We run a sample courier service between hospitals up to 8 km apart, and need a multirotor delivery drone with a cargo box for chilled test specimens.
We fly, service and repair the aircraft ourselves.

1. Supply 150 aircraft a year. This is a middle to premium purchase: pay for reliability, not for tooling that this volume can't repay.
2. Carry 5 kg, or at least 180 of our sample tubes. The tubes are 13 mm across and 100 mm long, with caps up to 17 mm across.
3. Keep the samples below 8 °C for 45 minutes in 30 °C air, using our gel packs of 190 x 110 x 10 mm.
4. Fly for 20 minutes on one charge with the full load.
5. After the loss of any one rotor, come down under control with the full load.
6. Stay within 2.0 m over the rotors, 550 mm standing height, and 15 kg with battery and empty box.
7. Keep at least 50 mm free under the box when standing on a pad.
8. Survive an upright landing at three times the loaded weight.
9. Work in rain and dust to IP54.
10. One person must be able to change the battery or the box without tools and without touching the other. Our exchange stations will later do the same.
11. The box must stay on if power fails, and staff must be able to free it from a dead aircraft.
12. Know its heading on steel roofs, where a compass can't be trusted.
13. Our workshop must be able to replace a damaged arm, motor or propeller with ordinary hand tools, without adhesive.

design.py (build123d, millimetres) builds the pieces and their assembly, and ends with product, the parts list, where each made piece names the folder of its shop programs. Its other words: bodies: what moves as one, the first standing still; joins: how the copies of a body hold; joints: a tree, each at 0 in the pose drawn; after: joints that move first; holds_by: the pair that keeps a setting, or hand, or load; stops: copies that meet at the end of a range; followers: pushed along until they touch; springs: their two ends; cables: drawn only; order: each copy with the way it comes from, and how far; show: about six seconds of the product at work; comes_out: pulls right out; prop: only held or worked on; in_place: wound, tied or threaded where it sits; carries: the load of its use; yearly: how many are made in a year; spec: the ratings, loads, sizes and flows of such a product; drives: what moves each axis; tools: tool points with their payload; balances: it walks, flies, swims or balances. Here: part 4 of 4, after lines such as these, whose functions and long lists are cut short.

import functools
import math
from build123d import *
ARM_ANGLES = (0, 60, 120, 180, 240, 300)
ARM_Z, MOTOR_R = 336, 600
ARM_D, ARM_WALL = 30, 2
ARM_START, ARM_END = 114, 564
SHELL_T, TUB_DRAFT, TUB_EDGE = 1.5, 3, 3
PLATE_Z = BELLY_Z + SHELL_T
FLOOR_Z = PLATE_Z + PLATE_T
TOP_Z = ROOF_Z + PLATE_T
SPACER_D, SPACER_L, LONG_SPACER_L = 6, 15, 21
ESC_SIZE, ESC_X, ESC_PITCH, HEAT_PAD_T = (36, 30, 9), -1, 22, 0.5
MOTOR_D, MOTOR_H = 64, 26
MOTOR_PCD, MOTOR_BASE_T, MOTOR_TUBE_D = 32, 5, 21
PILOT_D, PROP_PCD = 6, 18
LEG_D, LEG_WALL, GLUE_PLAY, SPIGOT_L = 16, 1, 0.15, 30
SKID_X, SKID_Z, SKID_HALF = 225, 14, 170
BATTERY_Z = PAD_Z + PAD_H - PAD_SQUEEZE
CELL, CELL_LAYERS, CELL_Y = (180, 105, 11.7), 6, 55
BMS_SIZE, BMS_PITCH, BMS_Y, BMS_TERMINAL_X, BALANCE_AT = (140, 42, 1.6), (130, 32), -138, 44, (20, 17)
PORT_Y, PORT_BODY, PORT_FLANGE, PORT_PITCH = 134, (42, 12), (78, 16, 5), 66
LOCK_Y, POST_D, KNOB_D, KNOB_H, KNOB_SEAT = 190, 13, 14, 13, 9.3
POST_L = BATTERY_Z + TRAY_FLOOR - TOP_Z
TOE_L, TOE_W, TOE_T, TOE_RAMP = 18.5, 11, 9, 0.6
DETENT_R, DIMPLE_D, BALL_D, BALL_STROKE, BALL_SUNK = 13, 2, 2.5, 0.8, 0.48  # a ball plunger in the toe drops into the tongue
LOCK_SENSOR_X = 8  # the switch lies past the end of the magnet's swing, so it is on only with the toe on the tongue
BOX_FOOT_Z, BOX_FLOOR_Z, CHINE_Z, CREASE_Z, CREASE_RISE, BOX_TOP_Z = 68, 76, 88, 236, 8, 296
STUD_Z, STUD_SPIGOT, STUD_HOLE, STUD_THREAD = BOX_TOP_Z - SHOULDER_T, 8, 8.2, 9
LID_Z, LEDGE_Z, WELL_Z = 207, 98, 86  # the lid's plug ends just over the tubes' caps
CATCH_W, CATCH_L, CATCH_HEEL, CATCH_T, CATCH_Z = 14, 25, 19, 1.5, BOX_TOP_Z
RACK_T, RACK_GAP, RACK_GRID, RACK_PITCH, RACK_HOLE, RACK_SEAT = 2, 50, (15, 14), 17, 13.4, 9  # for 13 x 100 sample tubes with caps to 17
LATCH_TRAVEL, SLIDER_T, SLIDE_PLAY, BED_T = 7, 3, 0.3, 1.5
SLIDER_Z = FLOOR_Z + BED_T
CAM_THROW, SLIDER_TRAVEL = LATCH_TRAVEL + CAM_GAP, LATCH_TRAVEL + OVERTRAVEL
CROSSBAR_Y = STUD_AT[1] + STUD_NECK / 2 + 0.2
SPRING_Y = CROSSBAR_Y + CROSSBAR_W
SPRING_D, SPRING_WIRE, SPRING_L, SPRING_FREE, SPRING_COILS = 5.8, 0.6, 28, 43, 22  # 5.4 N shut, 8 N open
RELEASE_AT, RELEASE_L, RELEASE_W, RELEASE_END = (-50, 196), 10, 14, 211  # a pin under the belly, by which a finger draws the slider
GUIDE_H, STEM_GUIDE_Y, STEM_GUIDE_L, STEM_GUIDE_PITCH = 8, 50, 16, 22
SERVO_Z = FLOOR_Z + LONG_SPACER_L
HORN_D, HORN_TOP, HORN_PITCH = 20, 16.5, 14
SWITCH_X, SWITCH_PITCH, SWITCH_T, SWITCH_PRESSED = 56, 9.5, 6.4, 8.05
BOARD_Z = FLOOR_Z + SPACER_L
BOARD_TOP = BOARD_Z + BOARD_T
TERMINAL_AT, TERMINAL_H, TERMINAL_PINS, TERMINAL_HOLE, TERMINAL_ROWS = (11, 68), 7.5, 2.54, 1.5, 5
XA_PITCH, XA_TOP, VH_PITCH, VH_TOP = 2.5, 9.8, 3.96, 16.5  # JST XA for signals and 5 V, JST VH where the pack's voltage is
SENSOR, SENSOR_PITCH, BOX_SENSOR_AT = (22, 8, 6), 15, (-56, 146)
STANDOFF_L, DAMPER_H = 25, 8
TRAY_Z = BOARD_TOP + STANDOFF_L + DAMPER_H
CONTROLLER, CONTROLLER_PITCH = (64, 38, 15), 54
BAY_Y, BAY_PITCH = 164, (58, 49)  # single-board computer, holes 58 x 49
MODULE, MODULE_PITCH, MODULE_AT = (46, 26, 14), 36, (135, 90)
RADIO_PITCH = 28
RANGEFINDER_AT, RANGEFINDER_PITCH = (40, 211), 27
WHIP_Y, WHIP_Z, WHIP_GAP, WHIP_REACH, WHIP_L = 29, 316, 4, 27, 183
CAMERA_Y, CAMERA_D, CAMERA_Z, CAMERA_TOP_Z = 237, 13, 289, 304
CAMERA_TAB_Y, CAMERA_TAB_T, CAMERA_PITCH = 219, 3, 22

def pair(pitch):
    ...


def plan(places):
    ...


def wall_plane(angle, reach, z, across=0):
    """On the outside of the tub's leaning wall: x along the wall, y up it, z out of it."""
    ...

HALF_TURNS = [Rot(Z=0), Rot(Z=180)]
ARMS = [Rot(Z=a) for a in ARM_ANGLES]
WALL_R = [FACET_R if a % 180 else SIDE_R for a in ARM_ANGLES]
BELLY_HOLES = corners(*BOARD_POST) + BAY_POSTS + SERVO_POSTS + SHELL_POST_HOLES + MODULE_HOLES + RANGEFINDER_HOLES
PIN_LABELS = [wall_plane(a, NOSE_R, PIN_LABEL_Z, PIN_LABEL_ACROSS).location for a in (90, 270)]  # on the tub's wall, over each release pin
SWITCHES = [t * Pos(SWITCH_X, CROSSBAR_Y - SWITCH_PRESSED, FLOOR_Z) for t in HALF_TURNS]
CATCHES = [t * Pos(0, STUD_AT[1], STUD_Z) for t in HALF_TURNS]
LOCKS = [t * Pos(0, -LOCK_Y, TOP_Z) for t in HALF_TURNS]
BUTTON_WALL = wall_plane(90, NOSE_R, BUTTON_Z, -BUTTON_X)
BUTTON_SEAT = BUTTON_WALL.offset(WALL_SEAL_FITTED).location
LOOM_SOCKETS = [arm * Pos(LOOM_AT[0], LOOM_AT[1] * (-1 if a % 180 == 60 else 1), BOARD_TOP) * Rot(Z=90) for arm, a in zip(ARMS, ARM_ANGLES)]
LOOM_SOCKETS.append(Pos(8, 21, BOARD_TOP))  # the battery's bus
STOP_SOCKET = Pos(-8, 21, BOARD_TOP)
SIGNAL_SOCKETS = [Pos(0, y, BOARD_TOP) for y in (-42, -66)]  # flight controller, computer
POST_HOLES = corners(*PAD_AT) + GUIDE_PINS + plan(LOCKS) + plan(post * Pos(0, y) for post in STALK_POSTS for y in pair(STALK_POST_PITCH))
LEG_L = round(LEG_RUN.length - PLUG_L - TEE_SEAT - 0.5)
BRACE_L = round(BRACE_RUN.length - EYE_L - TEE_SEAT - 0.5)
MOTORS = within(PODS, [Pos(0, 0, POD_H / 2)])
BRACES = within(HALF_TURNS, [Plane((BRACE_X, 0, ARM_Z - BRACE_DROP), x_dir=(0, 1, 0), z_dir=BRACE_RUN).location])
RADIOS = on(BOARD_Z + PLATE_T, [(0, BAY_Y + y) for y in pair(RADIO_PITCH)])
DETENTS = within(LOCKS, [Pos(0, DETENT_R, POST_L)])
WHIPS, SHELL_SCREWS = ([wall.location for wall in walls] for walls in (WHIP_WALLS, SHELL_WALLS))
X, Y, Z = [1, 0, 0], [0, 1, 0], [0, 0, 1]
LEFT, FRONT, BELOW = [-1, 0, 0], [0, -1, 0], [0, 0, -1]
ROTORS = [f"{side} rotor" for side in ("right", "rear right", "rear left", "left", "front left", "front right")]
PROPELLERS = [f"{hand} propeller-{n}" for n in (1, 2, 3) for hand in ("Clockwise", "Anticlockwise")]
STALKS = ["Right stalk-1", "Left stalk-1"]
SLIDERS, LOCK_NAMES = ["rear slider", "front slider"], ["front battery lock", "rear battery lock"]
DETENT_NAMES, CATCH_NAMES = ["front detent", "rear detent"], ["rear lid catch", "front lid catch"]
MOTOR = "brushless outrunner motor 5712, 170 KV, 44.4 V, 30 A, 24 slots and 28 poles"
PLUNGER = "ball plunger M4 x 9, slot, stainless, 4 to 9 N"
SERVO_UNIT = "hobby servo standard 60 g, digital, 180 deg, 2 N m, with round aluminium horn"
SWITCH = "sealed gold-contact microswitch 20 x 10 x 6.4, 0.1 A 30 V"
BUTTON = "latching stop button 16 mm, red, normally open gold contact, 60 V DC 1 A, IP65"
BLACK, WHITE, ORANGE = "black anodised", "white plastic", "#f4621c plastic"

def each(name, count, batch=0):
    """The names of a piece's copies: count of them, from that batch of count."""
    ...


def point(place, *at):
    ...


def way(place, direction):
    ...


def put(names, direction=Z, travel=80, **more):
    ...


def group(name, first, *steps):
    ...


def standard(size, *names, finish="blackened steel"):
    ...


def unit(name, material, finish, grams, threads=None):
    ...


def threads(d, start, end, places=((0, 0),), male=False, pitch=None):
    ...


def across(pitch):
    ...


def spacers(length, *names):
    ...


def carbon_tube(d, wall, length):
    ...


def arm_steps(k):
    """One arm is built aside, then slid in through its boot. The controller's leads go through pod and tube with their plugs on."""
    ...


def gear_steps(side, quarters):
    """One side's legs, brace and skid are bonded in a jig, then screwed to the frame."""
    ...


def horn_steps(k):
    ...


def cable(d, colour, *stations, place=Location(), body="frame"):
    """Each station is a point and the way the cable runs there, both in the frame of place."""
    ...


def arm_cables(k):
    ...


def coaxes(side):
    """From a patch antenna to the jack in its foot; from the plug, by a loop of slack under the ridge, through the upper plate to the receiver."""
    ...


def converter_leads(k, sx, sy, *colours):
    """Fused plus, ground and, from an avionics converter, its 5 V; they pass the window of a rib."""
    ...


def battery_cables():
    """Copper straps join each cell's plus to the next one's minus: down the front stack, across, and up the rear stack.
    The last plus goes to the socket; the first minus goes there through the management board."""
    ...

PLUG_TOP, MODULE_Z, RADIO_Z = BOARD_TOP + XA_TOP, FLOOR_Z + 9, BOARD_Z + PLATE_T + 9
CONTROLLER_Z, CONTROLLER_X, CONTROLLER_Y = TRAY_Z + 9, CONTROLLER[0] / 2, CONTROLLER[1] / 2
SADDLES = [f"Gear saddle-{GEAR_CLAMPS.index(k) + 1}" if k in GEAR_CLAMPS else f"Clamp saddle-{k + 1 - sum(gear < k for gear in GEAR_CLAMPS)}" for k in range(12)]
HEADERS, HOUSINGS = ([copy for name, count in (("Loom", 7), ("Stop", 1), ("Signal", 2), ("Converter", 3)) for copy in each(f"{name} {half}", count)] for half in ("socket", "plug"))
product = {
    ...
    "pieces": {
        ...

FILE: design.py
        **standard("CLINCH M3", "Clinch nut", finish="stainless steel"),
        **standard("DIN137 M5", "Terminal washer", finish="stainless steel"),
        **standard("ISO4032 M2", "Switch nut"),
        **standard("ISO10511 M3", "Camera nut", "Plug nut"),
        **standard("ISO10511 M4", "Brace nut"),
        **spacers(SPACER_L, "Board spacer", "Deck spacer", "Battery spacer"),
        **spacers(RELEASE_L, "Release pin"),
        **spacers(LONG_SPACER_L, "Servo spacer"),
        **spacers(RACK_GAP, "Rack spacer"),
        "Arm": carbon_tube(ARM_D, ARM_WALL, ARM_END - ARM_START),
        **{name: carbon_tube(LEG_D, LEG_WALL, length) for name, length in (("Leg", LEG_L), ("Brace", BRACE_L), ("Skid", 2 * SKID_HALF))},
        **{f"{hand} propeller": unit(f"balanced carbon propeller 22 x 7.4, {hand.lower()}", "carbon fibre laminate", "black plastic", 52) for hand in ("Clockwise", "Anticlockwise")},
        "Pivot sleeve": unit("plain spacer sleeve 3.1 x 4 x 4.5", "stainless steel 304", "stainless steel", 0.18),
        "Strap washer": unit("large washer M3, ISO 7093", "stainless steel 304", "stainless steel", 0.35),
        "Plug screw": unit("shoulder screw 4 x 6, M3, stainless", "stainless steel 304", "stainless steel", 1.8, threads(3, -1.5, -7, male=True)),
        "Plug bush": unit("soft silicone bush 4 x 7, 30 Shore A", "silicone", "light grey rubber", 0.15),
        "Detent body": unit(PLUNGER, "stainless steel 303", "stainless steel", 0.67, threads(4, 0, TOE_T, male=True)),
        "Detent ball": unit(PLUNGER, "stainless steel 420", "stainless steel", 0.06),
        "Lock magnet": {"bought": "MAGNET 8x8"},
        "Box magnet": {"bought": "MAGNET 4x2"},
        "Magnetic switch": unit("potted magnetoresistive switch 5 V, on at 2 mT", "pbt", "black plastic", 2, threads(3, 0, 5.2, across(SENSOR_PITCH))),
        "Seam bond": unit("gap-filling two-part polyurethane adhesive, 35 ml", "polyurethane rubber", ORANGE, 39),
        "Standoff": unit("aluminium hexagon pillar M3 x 25 with 6 mm stud", "aluminium", "plain aluminium", 1.8, threads(3, 0, -6, male=True) + threads(3, STANDOFF_L, STANDOFF_L - 6)),
        "Stop pin": unit("hardened stainless dowel 2 m6 x 8, ISO 8734", "stainless steel 420", "stainless steel", 0.2),
        "Wave washer": unit("wave spring 5.3 x 10 x 0.25, free height 1.1, 60 N at 0.7", "stainless spring steel 301", "stainless steel", 0.1),
        "Catch washer": unit("wave spring 4.3 x 9 x 0.15, free height 1.3, 20 N at 0.5", "stainless spring steel 301", "stainless steel", 0.06),
        "Shoulder screw": unit("shoulder screw 5 x 10, M4, stainless", "stainless steel 304", "stainless steel", 4, threads(4, -2, -8, male=True)),
        "Damper": unit("silicone vibration mount 8 x 8, M3 stud and M3 tapped hole", "silicone and steel", "blue plastic", 1.2, threads(3, 0, -5, male=True) + threads(3, DAMPER_H, DAMPER_H - 4.5)),
        "Battery pad": unit("screw-on rubber bumper 15 x 8 for M3", "rubber", "black rubber", 1.6),
        "Head ring": {"bought": "ORING 42x1.5"},
        "Cover seal": unit("closed-cell EPDM foam cord 3 mm, 1.4 m, ends bonded", "foam", "black rubber", 4),
        "Lid seal": unit("closed-cell EPDM foam cord 3 mm, extra soft (ASTM D1056 2A0, 12 kPa), 1 m, ends bonded", "foam", "black rubber", 3),
        "Motor base": unit(MOTOR, "aluminium 7075", BLACK, 22, threads(4, 0, MOTOR_BASE_T, plan(Rot(Z=a) * Pos(MOTOR_PCD / 2, 0) for a in range(45, 360, 90)))),
        "Motor stator": unit(MOTOR, "copper on silicon steel", "copper", 118),
        "Motor bearing": unit(MOTOR, "bearing steel 100Cr6", "steel", 3.5),
        "Motor bell": unit(MOTOR, "aluminium and steel", BLACK, 78, threads(3, MOTOR_H, MOTOR_H - 5.5, across(PROP_PCD))),
        "Speed controller": unit("potted brushless speed controller 12S 60 A, limit set to 30 A, isolated CAN, short-proof 5 V 0.1 A lamp outlet", "aluminium", BLACK, 32,
                                 threads(3, 0, 5, [(0, y) for y in pair(ESC_PITCH)])),
        "Phase plug": unit("MR60 three-pole cable plug, 60 A, gold contacts, greased", "pa6 and brass", "yellow plastic", 4),
        "Servo case": unit(SERVO_UNIT, "pa6, glass-filled", "black plastic", 58.8),
        "Servo output": unit(SERVO_UNIT, "aluminium", "plain aluminium", 4, threads(3, HORN_TOP, HORN_TOP - 3.5, across(HORN_PITCH))),
        "Latch switch": unit(SWITCH, "pbt", "black plastic", 1.6),
        "Latch switch plunger": unit(SWITCH, "pbt", "red plastic", 0.02),
        "Stop switch": unit(BUTTON, "stainless steel 304", "stainless steel", 13.7, threads(16, 0, -15, male=True, pitch=1)),
        "Stop button": unit(BUTTON, "stainless steel 304", "red paint", 2.3),
        "Stop switch seal": unit("flat sealing washer 16 x 19 x 1.5", "rubber EPDM", "black rubber", 0.1),
        "Shell washer": unit("flat sealing washer 3 x 8 x 1.5", "rubber EPDM", "light grey rubber", 0.07),
        "Antenna seal": unit("flat sealing washer 6.4 x 11 x 1.5", "rubber EPDM", "black rubber", 0.1),
        "Cable grommet": unit("push-in membrane grommet for a 6 mm hole, pierced by its cable", "rubber EPDM", "black rubber", 0.2),
        "Stop switch nut": unit("panel nut M16 x 1", "nickel brass", "nickel", 2.4, threads(16, 3, 0, pitch=1)),
        "Arm outlet": unit("XT60PW board socket, 60 A", "pa6 and brass", "yellow plastic", 4),
        "Arm plug": unit("XT60 cable plug, 60 A", "pa6 and brass", "yellow plastic", 3.5),
        **{f"{name} socket": unit(f"JST XA header, {poles} poles, 3 A", "pa6", WHITE, 0.15 * poles) for name, poles in (("Stop", 2), ("Loom", 3), ("Signal", 6))},
        **{f"{name} plug": unit(f"JST XA latching plug housing, {poles} poles, 3 A", "pa6", WHITE, 0.15 * poles) for name, poles in (("Lamp", 2), ("Stop", 2), ("Loom", 3), ("Signal", 6))},
        "Converter socket": unit("JST VH header, 3 poles, 10 A", "pa6", WHITE, 1.2),
        "Converter plug": unit("JST VH latching plug housing, 3 poles, 10 A", "pa6", WHITE, 1.2),
        "Horn jack": unit("MCX cable receptacle, round body 8", "brass", "gold", 1.5),
        "Horn plug": unit("MCX cable plug", "brass", "gold", 1.2),
        "Power terminal": unit("solder-in terminal block M5, 25 pins, 240 A", "brass", "tin", 10, threads(5, TERMINAL_H, 0)),
        "Cable lug": unit("crimp cable lug M5, 8 AWG", "copper", "tin", 4),
        "Battery plug": unit("blade battery connector plug, floating, 60 V 200 A with CAN", "pa6 and copper", "black plastic", 38),
        "Battery socket": unit("blade battery connector socket, 60 V 200 A with CAN", "pa6 and copper", "black plastic", 25, threads(3, 0, PORT_FLANGE[2], across(PORT_PITCH))),
        "Cell": unit("lithium polymer pouch cell 3.7 V 26 Ah 10 C, 11.7 x 105 x 180", "lithium pouch cell", "plain aluminium", 431),
        "Management board": unit("battery protection and management board 12S 200 A, with fuse, precharge, thermistors and CAN", "FR4", "blue plastic", 80,
                                 threads(5, BMS_SIZE[2] + TERMINAL_H, BMS_SIZE[2], across(2 * BMS_TERMINAL_X))),
        "Flight controller": unit("flight controller 5 V 2.5 W, two supply inputs, triple IMU, barometer, compass, CAN", "aluminium", "grey anodised", 55, threads(3, 0, 6, across(CONTROLLER_PITCH))),
        "Mission computer": unit("single-board mission computer 5 V 6 W with heat sink", "FR4 and aluminium", "green plastic", 55),
        "Mobile modem": unit("4G data modem 5 V 2 W for an outside antenna", "aluminium", "blue anodised", 28, threads(3, 0, 8, across(MODULE_PITCH))),
        "Satellite receiver": unit("two-antenna RTK satellite receiver 5 V 1 W", "aluminium", "red anodised", 28, threads(3, 0, 8, across(MODULE_PITCH))),
        "Data radio": unit("telemetry radio 900 MHz 5 V 2 W", "aluminium", "grey anodised", 28, threads(3, 0, 8, across(MODULE_PITCH))),
        "Avionics converter": unit("short-proof DC converter 60 V to 5 V 4 A", "aluminium", "plain aluminium", 30, threads(3, 0, 8, across(MODULE_PITCH))),
        "Servo converter": unit("isolated DC converter 60 V to 6.8 V 3 A with hold-up", "aluminium", "plain aluminium", 30, threads(3, 0, 8, across(MODULE_PITCH))),
        "Rangefinder": unit("laser rangefinder 12 m, 5 V 0.5 W", "PC", "black plastic", 9, threads(3, 0, 8, across(RANGEFINDER_PITCH))),
        "Landing camera": unit("sealed USB camera module 9 mm, 5 V 0.5 W", "aluminium and glass", "black plastic", 1.5),
        "Patch antenna": unit("active GNSS ceramic patch antenna 25 x 25", "ceramic", "beige plastic", 18),
        "Antenna jack": unit("SMA bulkhead jack", "brass", "gold", 3, threads(6.35, 0, 9, male=True, pitch=0.706)),
        "Antenna jack nut": unit("SMA panel nut 1/4-36", "brass", "gold", 0.4, threads(6.35, 0, 2, pitch=0.706)),
        "Whip antenna": unit("hinged whip antenna 700 to 2700 MHz, swivelling SMA plug", "PC and brass", "black plastic", 20, threads(6.35, WHIP_GAP, 9, pitch=0.706)),
        "Pin label": unit("printed label 36 x 17 x 0.5, self-adhesive: Two people! One carries the box by its grips, one holds both pins until it is down", "PC", "yellow plastic", 0.4),
        "Cold pack": {**unit("gel cold pack 190 x 110 x 10", "HDPE", "blue plastic", 200), "prop": True},
    },
    "bodies": {
        "frame": [],
        **{name: [f"Motor bell-{k + 1}", PROPELLERS[k], f"Propeller plate-{k + 1}", *each("Propeller screw", 2, k)] for k, name in enumerate(ROTORS)},
        "latch cam": ["Servo output-1", "Latch cam-1", *each("Cam screw", 2)],
        **{name: [f"Latch slider-{k + 1}", f"Release pin-{k + 1}", f"Release screw-{k + 1}"] for k, name in enumerate(SLIDERS)},
        **{f"{name} switch": [f"Latch switch plunger-{k + 1}"] for k, name in enumerate(SLIDERS)},
        **{name: [f"Lock knob-{k + 1}", f"Detent body-{k + 1}", f"Lock magnet-{k + 1}"] for k, name in enumerate(LOCK_NAMES)},
        **{name: [f"Detent ball-{k + 1}"] for k, name in enumerate(DETENT_NAMES)},
        **{name: [f"Lid catch-{k + 1}"] for k, name in enumerate(CATCH_NAMES)},
        "stop button": ["Stop button-1"],
        "battery": ["Battery tray-1", "Battery hood-1", *each("Cell", 2 * CELL_LAYERS), "Cell pad-1", "Battery socket-1", *each("Battery spacer", 4),
                    *each("Tray screw", 6), "Management board-1", *each("Management board screw", 4), "Battery strap-1", "Strap bar-1", *each("Strap washer", 2),
                    *[copy for name in ("Cable lug", "Terminal washer", "Terminal screw") for copy in each(name, 2, 1)],
                    *[copy for name in ("Clinch nut", "Pivot sleeve", "Pivot screw") for copy in each(name, 2)]],
        "cargo box": ["Box tub-1", "Box shoulder-1", *each("Box grip", 2), *each("Box stud", 4), *each("Stud seal", 4), *each("Stud bar", 2), *each("Stud screw", 4), "Box liner-1",
                      *each("Cold pack", 2), "Rack floor-1", "Rack plate-1", *each("Rack spacer", 6), *each("Rack screw", 12),
                      "Seam bond-1", "Lid seal-1", "Lid plug-1", "Box lid-1", *each("Box magnet", 2), *each("Catch washer", 2),
                      *[copy for name in ("Clinch nut", "Pivot sleeve", "Pivot screw") for copy in each(name, 2, 1)]],
    },
    "joins": [
        *[[f"Arm-{k // 2 + 1}", half, "clamp"] for k, saddle in enumerate(SADDLES) for half in (saddle, f"Clamp cap-{k + 1}")],
        *[[rib, "Lower plate-1", "glue"] for rib in each("Frame rib", 4)],
        *[[f"{a}-{n}", f"{b}-{n}", how] for n in range(1, 7) for a, b, how in (
            ("Arm", "Motor pod", "clamp"), ("Lamp lens", "Motor pod", "glue"), ("Lamp board", "Lamp lens", "glue"), ("Arm plug", "Arm outlet", "press"))],  # plugs grip by their contacts
        *[[piece, "Body tub-1", "glue"] for piece in (*each("Arm boot", 6), "Post boot-3", *each("Pin label", 2))],
        *[[boot, "Top cover-1", "glue"] for boot in each("Pin boot", 2) + each("Post boot", 2)],
        *[[f"{a}-{n}", f"{b}-{n}", "press"] for n in range(1, 7) for a, b in (("Arm bung", "Arm"), ("Phase plug", "Speed controller"), ("Lamp plug", "Speed controller"))],
        ["Brace collar-1", "Arm-1", "clamp"], ["Brace collar-2", "Arm-4", "clamp"],
        *[[f"{end}-{n}", f"Leg-{n}", "glue"] for n in range(1, 5) for end in ("Leg plug", "Leg tee")],
        *[[f"{piece}-{n}", f"Skid-{skid}", "glue"] for n, skid in ((1, 1), (2, 2), (3, 2), (4, 1)) for piece in ("Leg tee", "Foot")],
        *[[f"{a}-{n}", f"{b}-{n}", "glue"] for n in (1, 2) for a, b in (("Brace tee", "Skid"), ("Brace", "Brace tee"), ("Brace eye", "Brace"))],
        *[[part, "Distribution board-1", "solder"] for part in each("Arm outlet", 6) + each("Power terminal", 2) + HEADERS],
        *[[plug, header, "press"] for plug, header in zip(HOUSINGS, HEADERS)],  # their latches hold them too
        *[[f"{a}-{n}", f"{b}-{n}", how] for n in (1, 2) for a, b, how in (("Horn plug", "Horn jack", "press"), ("Lock magnet", "Lock knob", "press"), ("Box magnet", "Stud bar", "glue"))],
        *[[f"Clinch nut-{k + 1}", bar, "press"] for k, bar in enumerate(("Strap bar-1", "Strap bar-1", *each("Stud bar", 2)))],
        *[[f"Stop pin-{k + 1}", f"Lock post-{k // 2 + 1}", "press"] for k in range(4)],
        *[[f"{piece}-{k + 1}", stalk, "glue"] for k, stalk in enumerate(STALKS) for piece in ("Patch antenna", "Horn jack")],
        ["Landing camera-1", "Camera pod-1", "glue"], ["Cable grommet-1", "Lower plate-1", "press"],
        ["Cover seal-1", "Body tub-1", "glue"], ["Port gasket-1", "Top cover-1", "glue"],
        *[[f"Cell-{n}", f"Cell-{n - 2}" if n > 2 else "Battery tray-1", "glue"] for n in range(1, 2 * CELL_LAYERS + 1)],  # double-sided tape
        ["Cell pad-1", "Cell-12", "glue"], ["Battery hood-1", "Battery tray-1", "glue"], ["Strap bar-1", "Battery hood-1", "glue"],
        *[[piece, "Box shoulder-1", "glue"] for piece in ("Seam bond-1", "Box liner-1", *each("Stud bar", 2))],
        *[[f"Stud seal-{n}", f"Box stud-{n}", "glue"] for n in range(1, 5)],
        *[[piece, "Box tub-1", "glue"] for piece in ("Seam bond-1", *each("Box grip", 2))],
        ["Lid seal-1", "Box liner-1", "glue"], ["Lid plug-1", "Box lid-1", "glue"],
        *[[piece, "Box liner-1", "rests"] for piece in ("Cold pack-1", "Cold pack-2", "Rack floor-1", "Box lid-1")],
    ],
    "joints": [
        *[{"name": name, "type": "hinge", "on": "frame", "moves": name, "at": point(motor, 0, 0, MOTOR_H / 2), "axis": Z} for name, motor in zip(ROTORS, MOTORS)],
        {"name": "cargo latch", "type": "hinge", "on": "frame", "moves": "latch cam", "at": [0, 0, SERVO_Z - 11], "axis": Z, "range": [0, 90]},
        *[{"name": name, "type": "slide", "on": "frame", "moves": name, "at": point(turn, 0, STEM_GUIDE_Y, SLIDER_Z + SLIDER_T / 2), "axis": way(turn, Y),
           "range": [0, SLIDER_TRAVEL]} for name, turn in zip(SLIDERS, HALF_TURNS)],
        *[{"name": f"{name} switch", "type": "slide", "on": "frame", "moves": f"{name} switch", "at": point(switch, -2.5, SWITCH_PRESSED, SWITCH_T / 2),
           "axis": way(switch, Y), "range": [0, 0.85]} for name, switch in zip(SLIDERS, SWITCHES)],
        *[{"name": name, "type": "hinge", "on": "frame", "moves": name, "at": point(LOCKS[k], 0, 0, POST_L), "axis": Z, "range": [0, 90],
           "holds_by": [f"Wave washer-{k + 1}", f"Lock knob-{k + 1}"]} for k, name in enumerate(LOCK_NAMES)],
        *[{"name": name, "type": "slide", "on": lock, "moves": name, "at": point(detent, 0, 0, 1), "axis": Z, "range": [BALL_SUNK - BALL_STROKE, BALL_SUNK]}
          for name, lock, detent in zip(DETENT_NAMES, LOCK_NAMES, DETENTS)],
        {"name": "stop button", "type": "slide", "on": "frame", "moves": "stop button", "at": list(BUTTON_WALL.origin), "axis": list(-BUTTON_WALL.z_dir), "range": [0, 2.5]},
        {"name": "battery exchange", "type": "slide", "on": "frame", "moves": "battery", "at": [0, 0, BATTERY_Z], "axis": Z, "range": [0, 60], "comes_out": True,
         "after": {name: 90 for name in LOCK_NAMES}, "holds_by": "hand"},  # the knobs hold it; unlocked, a hand or the station's gripper carries it
        {"name": "box release", "type": "slide", "on": "frame", "moves": "cargo box", "at": [0, 0, BOX_TOP_Z], "axis": BELOW, "range": [0, BOX_FOOT_Z], "comes_out": True,
         "after": {"cargo latch": 90}, "holds_by": "hand"},  # the sliders hold it; unlatched, a hand or the station's lift carries it
        *[{"name": name, "type": "hinge", "on": "cargo box", "moves": name, "at": point(CATCHES[k], 0, 0, CATCH_Z + CATCH_T / 2 - STUD_Z), "axis": Z,
           "holds_by": [f"Catch washer-{k + 1}", f"Lid catch-{k + 1}"]} for k, name in enumerate(CATCH_NAMES)],
    ],
    "stops": [
        *[{"joint": name, "at": at, "between": [f"Latch slider-{k + 1}", f"Stem guide-{k + 1}"]} for k, name in enumerate(SLIDERS) for at in (0, SLIDER_TRAVEL)],
        *[{"joint": name, "at": at, "between": [f"Lock knob-{k + 1}", f"Stop pin-{2 * k + 2}"]} for k, name in enumerate(LOCK_NAMES) for at in (0, 90)],
        {"joint": "battery exchange", "at": 0, "between": ["Battery tray-1", "Battery pad-1"]},
    ],
    "followers": [
        *[{"joint": name, "between": [f"Latch slider-{k + 1}", "Latch cam-1"], "toward": -1} for k, name in enumerate(SLIDERS)],
        *[{"joint": f"{name} switch", "between": [f"Latch switch plunger-{k + 1}", f"Latch slider-{k + 1}"], "toward": 1} for k, name in enumerate(SLIDERS)],
        *[{"joint": name, "between": [f"Detent ball-{k + 1}", "Battery tray-1"], "toward": -1} for k, name in enumerate(DETENT_NAMES)],
    ],
    "springs": [{"copy": f"Latch spring-{k + 1}", "from": [name, point(HALF_TURNS[k], 0, SPRING_Y, SLIDER_Z + SLIDER_T / 2)],
                 "to": ["frame", point(HALF_TURNS[k], 0, SPRING_Y + SPRING_L, SLIDER_Z + SLIDER_T / 2)]} for k, name in enumerate(SLIDERS)],
    "drives": [
        *[{"joint": name, "by": [f"Motor stator-{k + 1}", f"Motor bell-{k + 1}"], "rated": 0.9, "peak": 1.55, "speed": 27000} for k, name in enumerate(ROTORS)],
        {"joint": "cargo latch", "by": ["Servo case-1", "Servo output-1"], "rated": 0.65, "peak": 2, "speed": 375},
    ],
    "tools": [{"on": "Box tub-1", "at": [0, 0, LEDGE_Z], "payload_kg": 5}],
    "balances": True,
    # Rail 44.4 V: twelve cells in series (260 A), management board and blade connector (200 A), two 8 AWG leads, M5 terminals (240 A).
    # It gives 58 A in hover and 150 A at full thrust on an empty pack; the controllers' limits hold it to 180 A.
    # Rail 5 V A: left avionics converter, 4 A, for the flight controller, satellite receiver, data radio, rangefinder and magnetic switches.
    # Rail 5 V B: right avionics converter, 4 A, for computer, modem and camera, and for the flight controller's second input.
    # Rail 6.8 V: servo converter, 3 A, for the latch servo (2.6 A stalled). Each of the three converters has a 2 A fuse of its own.
    # Each motor: three leads and an MR60 plug to the controller in its pod; to that, two 14 AWG leads from an XT60 outlet and a CAN loom. No brake, no encoder.
    # Each lamp: a pair from its controller's short-proof outlet. Servo signal, both latch switches, the four magnetic switches (each battery lock shut,
    # each end of the box seated), rangefinder, receiver and radio go to the flight controller, which arms only with all of them made and on a remote command;
    # camera and modem go to the computer. Each of these looms is one sleeved cable that holds supply, return and signal.
    # The board's cut-off has two gate supplies of its own, and precharges the drives. Grounding its stop line for 0.1 s cuts all six drives; an open lead does nothing.
    # The stop button grounds it, to make the standing aircraft safe to handle; turning rotors are stopped from afar, by radio or 4G, on the same line.
    # Flight controller and computer each ground it through a transistor on the board, so that one without power leaves the drives running.
    "cables": [
        *[lead for k in range(6) for lead in arm_cables(k)],
        *[cable(6, colour, ((x, PORT_Y - PORT_BODY[1] / 2, TOP_Z - 8), FRONT), ((x, TERMINAL_AT[1] + 18.5, BOARD_TOP + TERMINAL_H + 4), FRONT))
          for colour, x in zip(("black", "red"), pair(2 * TERMINAL_AT[0]))],
        *coaxes(1), *coaxes(-1), *battery_cables(),
        *converter_leads(0, 1, 1, "red", "black"), *converter_leads(1, -1, -1, "red", "black", "orange"), *converter_leads(2, 1, -1, "red", "black", "orange"),
        # flight controller and computer
        cable(3, "yellow", (point(SIGNAL_SOCKETS[0], 0, 0, XA_TOP), Z), ((0, -40, 346), [0, 0.2, 1]), ((0, -CONTROLLER_Y, CONTROLLER_Z), Y)),
        cable(3, "yellow", (point(SIGNAL_SOCKETS[1], 0, 0, XA_TOP), Z), ((0, -81, PLUG_TOP + 14), FRONT), ((0, 18 - BAY_Y, BOARD_Z + 4), FRONT)),
        # stop button, and the battery's bus
        cable(2, "orange", (point(STOP_SOCKET, 0, 0, XA_TOP), Z), ((-9, 32, 340), [-0.2, 1, 0]), ((-24, 110, 340), Y), ((-26, 175, 339), Y),
              (point(BUTTON_SEAT, 0, 0, -33), Y)),
        cable(2, "yellow", (point(LOOM_SOCKETS[6], 0, 0, XA_TOP), Z), ((7, 32, 340), [-0.2, 1, 0]), ((0, 90, 346), Y), ((0, PORT_Y - PORT_BODY[1] / 2, TOP_Z - 8), Y)),
        # servo supply and signal
        cable(2, "red", ((MODULE_AT[0], MODULE_AT[1] - MODULE[1] / 2, MODULE_Z), FRONT), ((108, 47, 334), [-1, -0.7, 0.5]), ((56, 0, 346), [-1, -0.3, 0]), ((10.1, 2, SERVO_Z + 22.7), LEFT)),
        cable(1.5, "orange", ((CONTROLLER_X, -4, CONTROLLER_Z), X), ((CONTROLLER_X + 9, -4, TRAY_Z + 1), BELOW), ((CONTROLLER_X, -3, SERVO_Z + 22.7), LEFT), ((10.1, -2, SERVO_Z + 22.7), LEFT)),
        # latch switches
        *[cable(1.5, "blue", ((SWITCH_X - 8, CROSSBAR_Y - SWITCH_PRESSED - 8, FLOOR_Z + 3.2), LEFT), ((36, 128, 310), [-0.6, -1, 0.4]), ((24, 90, 338), [0, -1, 0.5]),
                ((16, 46, 349), [0, -1, 0.4]), ((14, CONTROLLER_Y, CONTROLLER_Z), FRONT), place=turn) for turn in HALF_TURNS],
        # magnetic switches of the box and of the battery's locks
        *[cable(1.5, "blue", ((BOX_SENSOR_AT[0], BOX_SENSOR_AT[1] - SENSOR[1] / 2, FLOOR_Z + 3), FRONT), ((-36, 124, 310), [0.6, -1, 0.4]), ((-28, 90, 342), [0.1, -1, 0.5]),
                ((-16, 46, 349), [0.2, -1, 0.4]), ((-14, CONTROLLER_Y, CONTROLLER_Z), FRONT), place=turn) for turn in HALF_TURNS],
        *[cable(1.5, "blue", ((LOCK_SENSOR_X + SENSOR[0] / 2, LOCK_Y + DETENT_R, TOP_Z + 3), X), ((41.5, 160, TOP_Z + 3), FRONT), ((41.5, 110, TOP_Z + 3), FRONT),
                ((28, CONTROLLER_Y, CONTROLLER_Z), FRONT), place=turn) for turn in HALF_TURNS],
        # the modem's antenna lead
        cable(2.5, "grey", (point(WHIPS[1], 0, 0, -SHELL_T - 7), FRONT), ((0, 207, 326), [0, -0.4, 1]), ((0, 188, 341), FRONT), ((0, 160, 341), FRONT),
              (point(RADIOS[0], 0, 0, MODULE[2]), BELOW)),
        # data radio: antenna lead and its loom
        cable(2.5, "grey", (point(WHIPS[0], 0, 0, -SHELL_T - 7), X), ((-164, WHIP_Y, WHIP_Z + 1), X), ((-150, 56, MODULE_Z + 1), Y), ((-150, MODULE_AT[1] - MODULE[1] / 2, MODULE_Z), Y)),
        cable(2, "white", ((MODULE[0] / 2 - MODULE_AT[0], MODULE_AT[1] - 4, MODULE_Z), X), ((-96, 66, 324), [0.3, -1, 0.7]), ((-56, 18, 346), [1, -0.6, 0.2]),
              ((-42, 12, 354), [0.6, 0, 1]), ((-CONTROLLER_X, 12, CONTROLLER_Z), X)),
        # rangefinder by way of the receiver, and the receiver's loom
        *[cable(1.5, colour, ((RANGEFINDER_AT[0] - 6, RANGEFINDER_AT[1] + d, FLOOR_Z + 12), Z), ((24 - d, 206 + d, RADIO_Z), [-1, -0.6, 0]),
                ((16 - d, BAY_Y + (RADIO_PITCH + MODULE[1]) / 2, RADIO_Z), FRONT)) for colour, d in (("red", -2), ("white", 0), ("black", 2))],
        cable(2, "white", ((20, BAY_Y + RADIO_PITCH / 2, RADIO_Z + 5), Z), ((22, 166, 342), FRONT), ((22, 110, 346), FRONT), ((6, 48, 350), [0, -1, 0.3]), ((4, CONTROLLER_Y, CONTROLLER_Z), FRONT)),
        # modem and camera to the computer
        cable(2.5, "black", ((-18, BAY_Y - (RADIO_PITCH + MODULE[1]) / 2, RADIO_Z), FRONT), ((-22, 84, 333), FRONT), ((-35, 14, 332), FRONT), ((-35, -14, 332), FRONT),
              ((-22, -84, 332), FRONT), ((-24, 14.5 - BAY_Y, BOARD_Z + 7), FRONT)),
        cable(1.2, "black", ((0, 4.5 - CAMERA_Y, CAMERA_Z + 5.5), Y), ((0, -CAMERA_TAB_Y - 5.5, CAMERA_Z + 5.5), Y), ((0, -CAMERA_TAB_Y, PLATE_Z), Z), ((0, -CAMERA_TAB_Y, 310), Z),
              ((0, -207, BOARD_Z + 4), Y), ((0, -18 - BAY_Y, BOARD_Z + 4), Y)),
    ],
    # Screws in metal threads have a nylon locking patch
    "order": [
        {"put": ["Lower plate-1"]}, put(SADDLES), put(each("Saddle screw", 24), BELOW), put(each("Frame rib", 4) + each("Slider bed", 2)),
        *[step for n, along in ((1, Y), (2, FRONT)) for step in (
            group(f"slider {n}", f"Latch slider-{n}", put(f"Latch spring-{n}", along), put(f"Release pin-{n}", BELOW), put(f"Release screw-{n}")),
            put(f"@slider {n}"), put([f"Latch switch-{n}", f"Latch switch plunger-{n}"]))],
        put(each("Stem guide", 2) + each("Tail guide", 2)), put(each("Guide screw", 8), BELOW),
        put(each("Switch washer", 4), BELOW), put(each("Switch screw", 4), BELOW), put(each("Switch nut", 4)),
        put([*each("Board spacer", 12), *each("Servo spacer", 2), *each("Shell post", 4), *each("Magnetic switch", 2),
             *each("Avionics converter", 2), "Servo converter-1", "Data radio-1", "Rangefinder-1"]),
        put(each("Belly screw", len(BELLY_HOLES)) + each("Sensor screw", 4), BELOW),
        put("Body tub-1", BELOW), put("Cable grommet-1"), put("Post boot-3", BELOW),
        *[put(f"Shell {part}-{k + 1}", way(place, Z), 20) for k, place in enumerate(SHELL_SCREWS) for part in ("washer", "screw")],
        *[step for k, wall in enumerate(WHIPS) for step in (put(f"Antenna jack-{k + 1}", way(wall, BELOW), 20), *[put(f"Antenna {part}-{k + 1}", way(wall, Z), 20) for part in ("seal", "jack nut")])],

        *[put(f"Pin label-{k + 1}", way(place, Z), 20) for k, place in enumerate(PIN_LABELS)],
        put("Stop switch seal-1", way(BUTTON_SEAT, Z)), put(["Stop switch-1", "Stop button-1"], way(BUTTON_SEAT, Z)), put("Stop switch nut-1", way(BUTTON_SEAT, BELOW), 40),
        group("camera", "Camera pod-1", put("Landing camera-1", BELOW)), put("@camera", BELOW), put(each("Camera screw", 2), BELOW), put(each("Camera nut", 2)),
        *gear_steps(0, (0, 3)), *gear_steps(1, (1, 2)),
        group("board", "Distribution board-1", put(each("Arm outlet", 6) + each("Power terminal", 2) + HEADERS)),
        put("@board"), put(each("Standoff", 4)),
        group("servo", "Servo plate-1", put(["Servo case-1", "Servo output-1"], BELOW), put(each("Servo screw", 4), BELOW), put("Latch cam-1", BELOW), put(each("Cam screw", 2), BELOW)),
        put("@servo"), put(each("Servo plate screw", 2)),
        group("radios", "Radio tray-1", put(["Mobile modem-1", "Satellite receiver-1"]), put(each("Radio screw", 4), BELOW)),
        put("@radios"), put("Mission computer-1"), put(each("Bay screw", 8)),
        *[put(f"Arm boot-{k + 1}", list(wall_plane(a, r, ARM_Z).y_dir)) for k, (a, r) in enumerate(zip(ARM_ANGLES, WALL_R))],
        *[step for k in range(6) for step in (*arm_steps(k), {"put": [f"Arm plug-{k + 1}"], "path": [[10 * c for c in way(ARMS[k], X)], [0, 0, 60]]})],
        *[step for k in (0, 1) for step in (put(f"Brace bolt-{k + 1}", way(BRACES[k], LEFT)), put(f"Brace nut-{k + 1}", way(BRACES[k], X)))],
        put([plug for plug in HOUSINGS if plug != "Loom plug-7"]), put(each("Damper", 4)),
        put(each("Clamp cap", 12)), put(each("Arm pin screw", 6)), put(each("Clamp screw", 24)),
        *[group(f"post {n}", f"Lock post-{n}", put(f"Stop pin-{2 * n - 1}", BELOW), put(f"Stop pin-{2 * n}")) for n in (1, 2)],
        group("upper plate", "Upper plate-1", put("@post 1"), put("@post 2"), put([*each("Deck spacer", 4), *each("Guide pin", 2), *each("Stalk post", 4), *each("Magnetic switch", 2, 1)]),
              put(each("Post screw", len(POST_HOLES)) + each("Sensor screw", 4, 1), BELOW),
              put("Battery plug-1"), *[put(each(f"Plug {part}", 2)) for part in ("bush", "washer", "screw")], put(each("Plug nut", 2), BELOW)),
        put("@upper plate"), put(each("Plate screw", 24)),
        # The lugs and the bus plug hang on the battery plug's leads, so they follow the upper plate
        *[{"put": [f"Cable lug-{n}"], "path": [[0, 0, 5], [x, 0, 0], [0, 0, 60]]} for n, x in ((1, -14), (2, 14))],
        put(each("Terminal washer", 2)), put(each("Terminal screw", 2)), put("Loom plug-7"),
        group("controller", "Controller tray-1", put("Flight controller-1"), put(each("Flight controller screw", 2), BELOW)),
        put("@controller"), put(each("Damper screw", 4)), put("Cover seal-1"),
        group("cover", "Top cover-1", put("Port gasket-1"), put(each("Pin boot", 2) + each("Post boot", 2), BELOW)),
        put("@cover"), put(each("Battery pad", 4)), put(each("Pad screw", 4)), *horn_steps(0), *horn_steps(1),
        *[put(f"Whip antenna-{k + 1}", way(wall, Z), 20) for k, wall in enumerate(WHIPS)],
        put(PROPELLERS), put(each("Propeller plate", 6)), put(each("Propeller screw", 12)),
        group("hood", "Strap bar-1", put(each("Clinch nut", 2), BELOW), put("Battery hood-1"), put(each("Pivot sleeve", 2)), put("Battery strap-1"),
              put(each("Strap washer", 2)), put(each("Pivot screw", 2))),
        group("battery", "Battery tray-1", put(["Battery socket-1", *each("Battery spacer", 4)]), put(each("Tray screw", 6), BELOW),
              put("Management board-1"), put(each("Management board screw", 4)), *[put(each("Cell", 2, layer)) for layer in range(CELL_LAYERS)],
              *[put(each(name, 2, 1)) for name in ("Cable lug", "Terminal washer", "Terminal screw")], put("Cell pad-1"), put("@hood", Z, 90)),
        put("@battery"),
        *[step for n in (1, 2) for step in (
            group(f"knob {n}", f"Lock knob-{n}", put([f"Detent body-{n}", f"Detent ball-{n}"]), put(f"Lock magnet-{n}", BELOW)), put(f"@knob {n}"))],
        put(each("Wave washer", 2)), put(each("Shoulder screw", 2)),
        group("rack", "Rack floor-1", put(each("Rack spacer", 6)), put(each("Rack screw", 6), BELOW), put("Rack plate-1"), put(each("Rack screw", 6, 1))),
        *[group(f"bar {n}", f"Stud bar-{n}", put([f"Clinch nut-{n + 2}", f"Box magnet-{n}"], BELOW)) for n in (1, 2)],
        group("box top", "Box shoulder-1", put("@bar 1", BELOW), put("@bar 2", BELOW), put(each("Box stud", 4)), put(each("Stud screw", 4), BELOW), put(each("Stud seal", 4))),
        group("lid", "Lid plug-1", put("Box lid-1")),
        group("box", "Box tub-1", put("Box grip-1", X), put("Box grip-2", LEFT), put("Box liner-1", Z, 240), put("@box top"), {"put": ["Seam bond-1"], "in_place": "poured"},
              put("Lid seal-1"), put(each("Cold pack", 2), Z, 240), put("@rack", Z, 240), put("@lid", Z, 120),
              put(each("Pivot sleeve", 2, 1)), put(each("Lid catch", 2)), put(each("Catch washer", 2)), put(each("Pivot screw", 2, 1))),
        put("@box", BELOW, 330, aside={f"{name}-{k + 1}": point(turn, 0, LATCH_TRAVEL, 0) for k, turn in enumerate(HALF_TURNS) for name in ("Latch slider", "Release pin", "Release screw")}),
    ],
    "show": [
        {"move": {name: 1800 * (1 if k % 2 else -1) for k, name in enumerate(ROTORS)}, "seconds": 2.5},
        {"move": {"cargo latch": 90}, "seconds": 0.4},
        {"move": {"box release": BOX_FOOT_Z, **{name: 90 for name in LOCK_NAMES}}, "seconds": 0.8},
        {"move": {"battery exchange": 60}, "seconds": 0.6},
        {"move": {"battery exchange": 0, "box release": 0}, "seconds": 0.8},
        {"move": {"cargo latch": 0, **{name: 0 for name in LOCK_NAMES}}, "seconds": 0.4},
        {"move": {name: 2880 * (1 if k % 2 else -1) for k, name in enumerate(ROTORS)}, "light": True, "seconds": 1.5},
    ],
    "carries": [{"on": ["Box tub-1"], "newtons": 50}],
    "spec": {
        "grams": 14500,
        "volts": 44.4, "watts": 2560, "run_hours": 0.33, "ip": 54,
        "loads": [{"on": "Motor pod-1", "newtons": 55, "way": Z, "at": point(MOTORS[0], 0, 0, 0)}, {"joint": LOCK_NAMES[0], "newton_metres": 1}],
    },
}
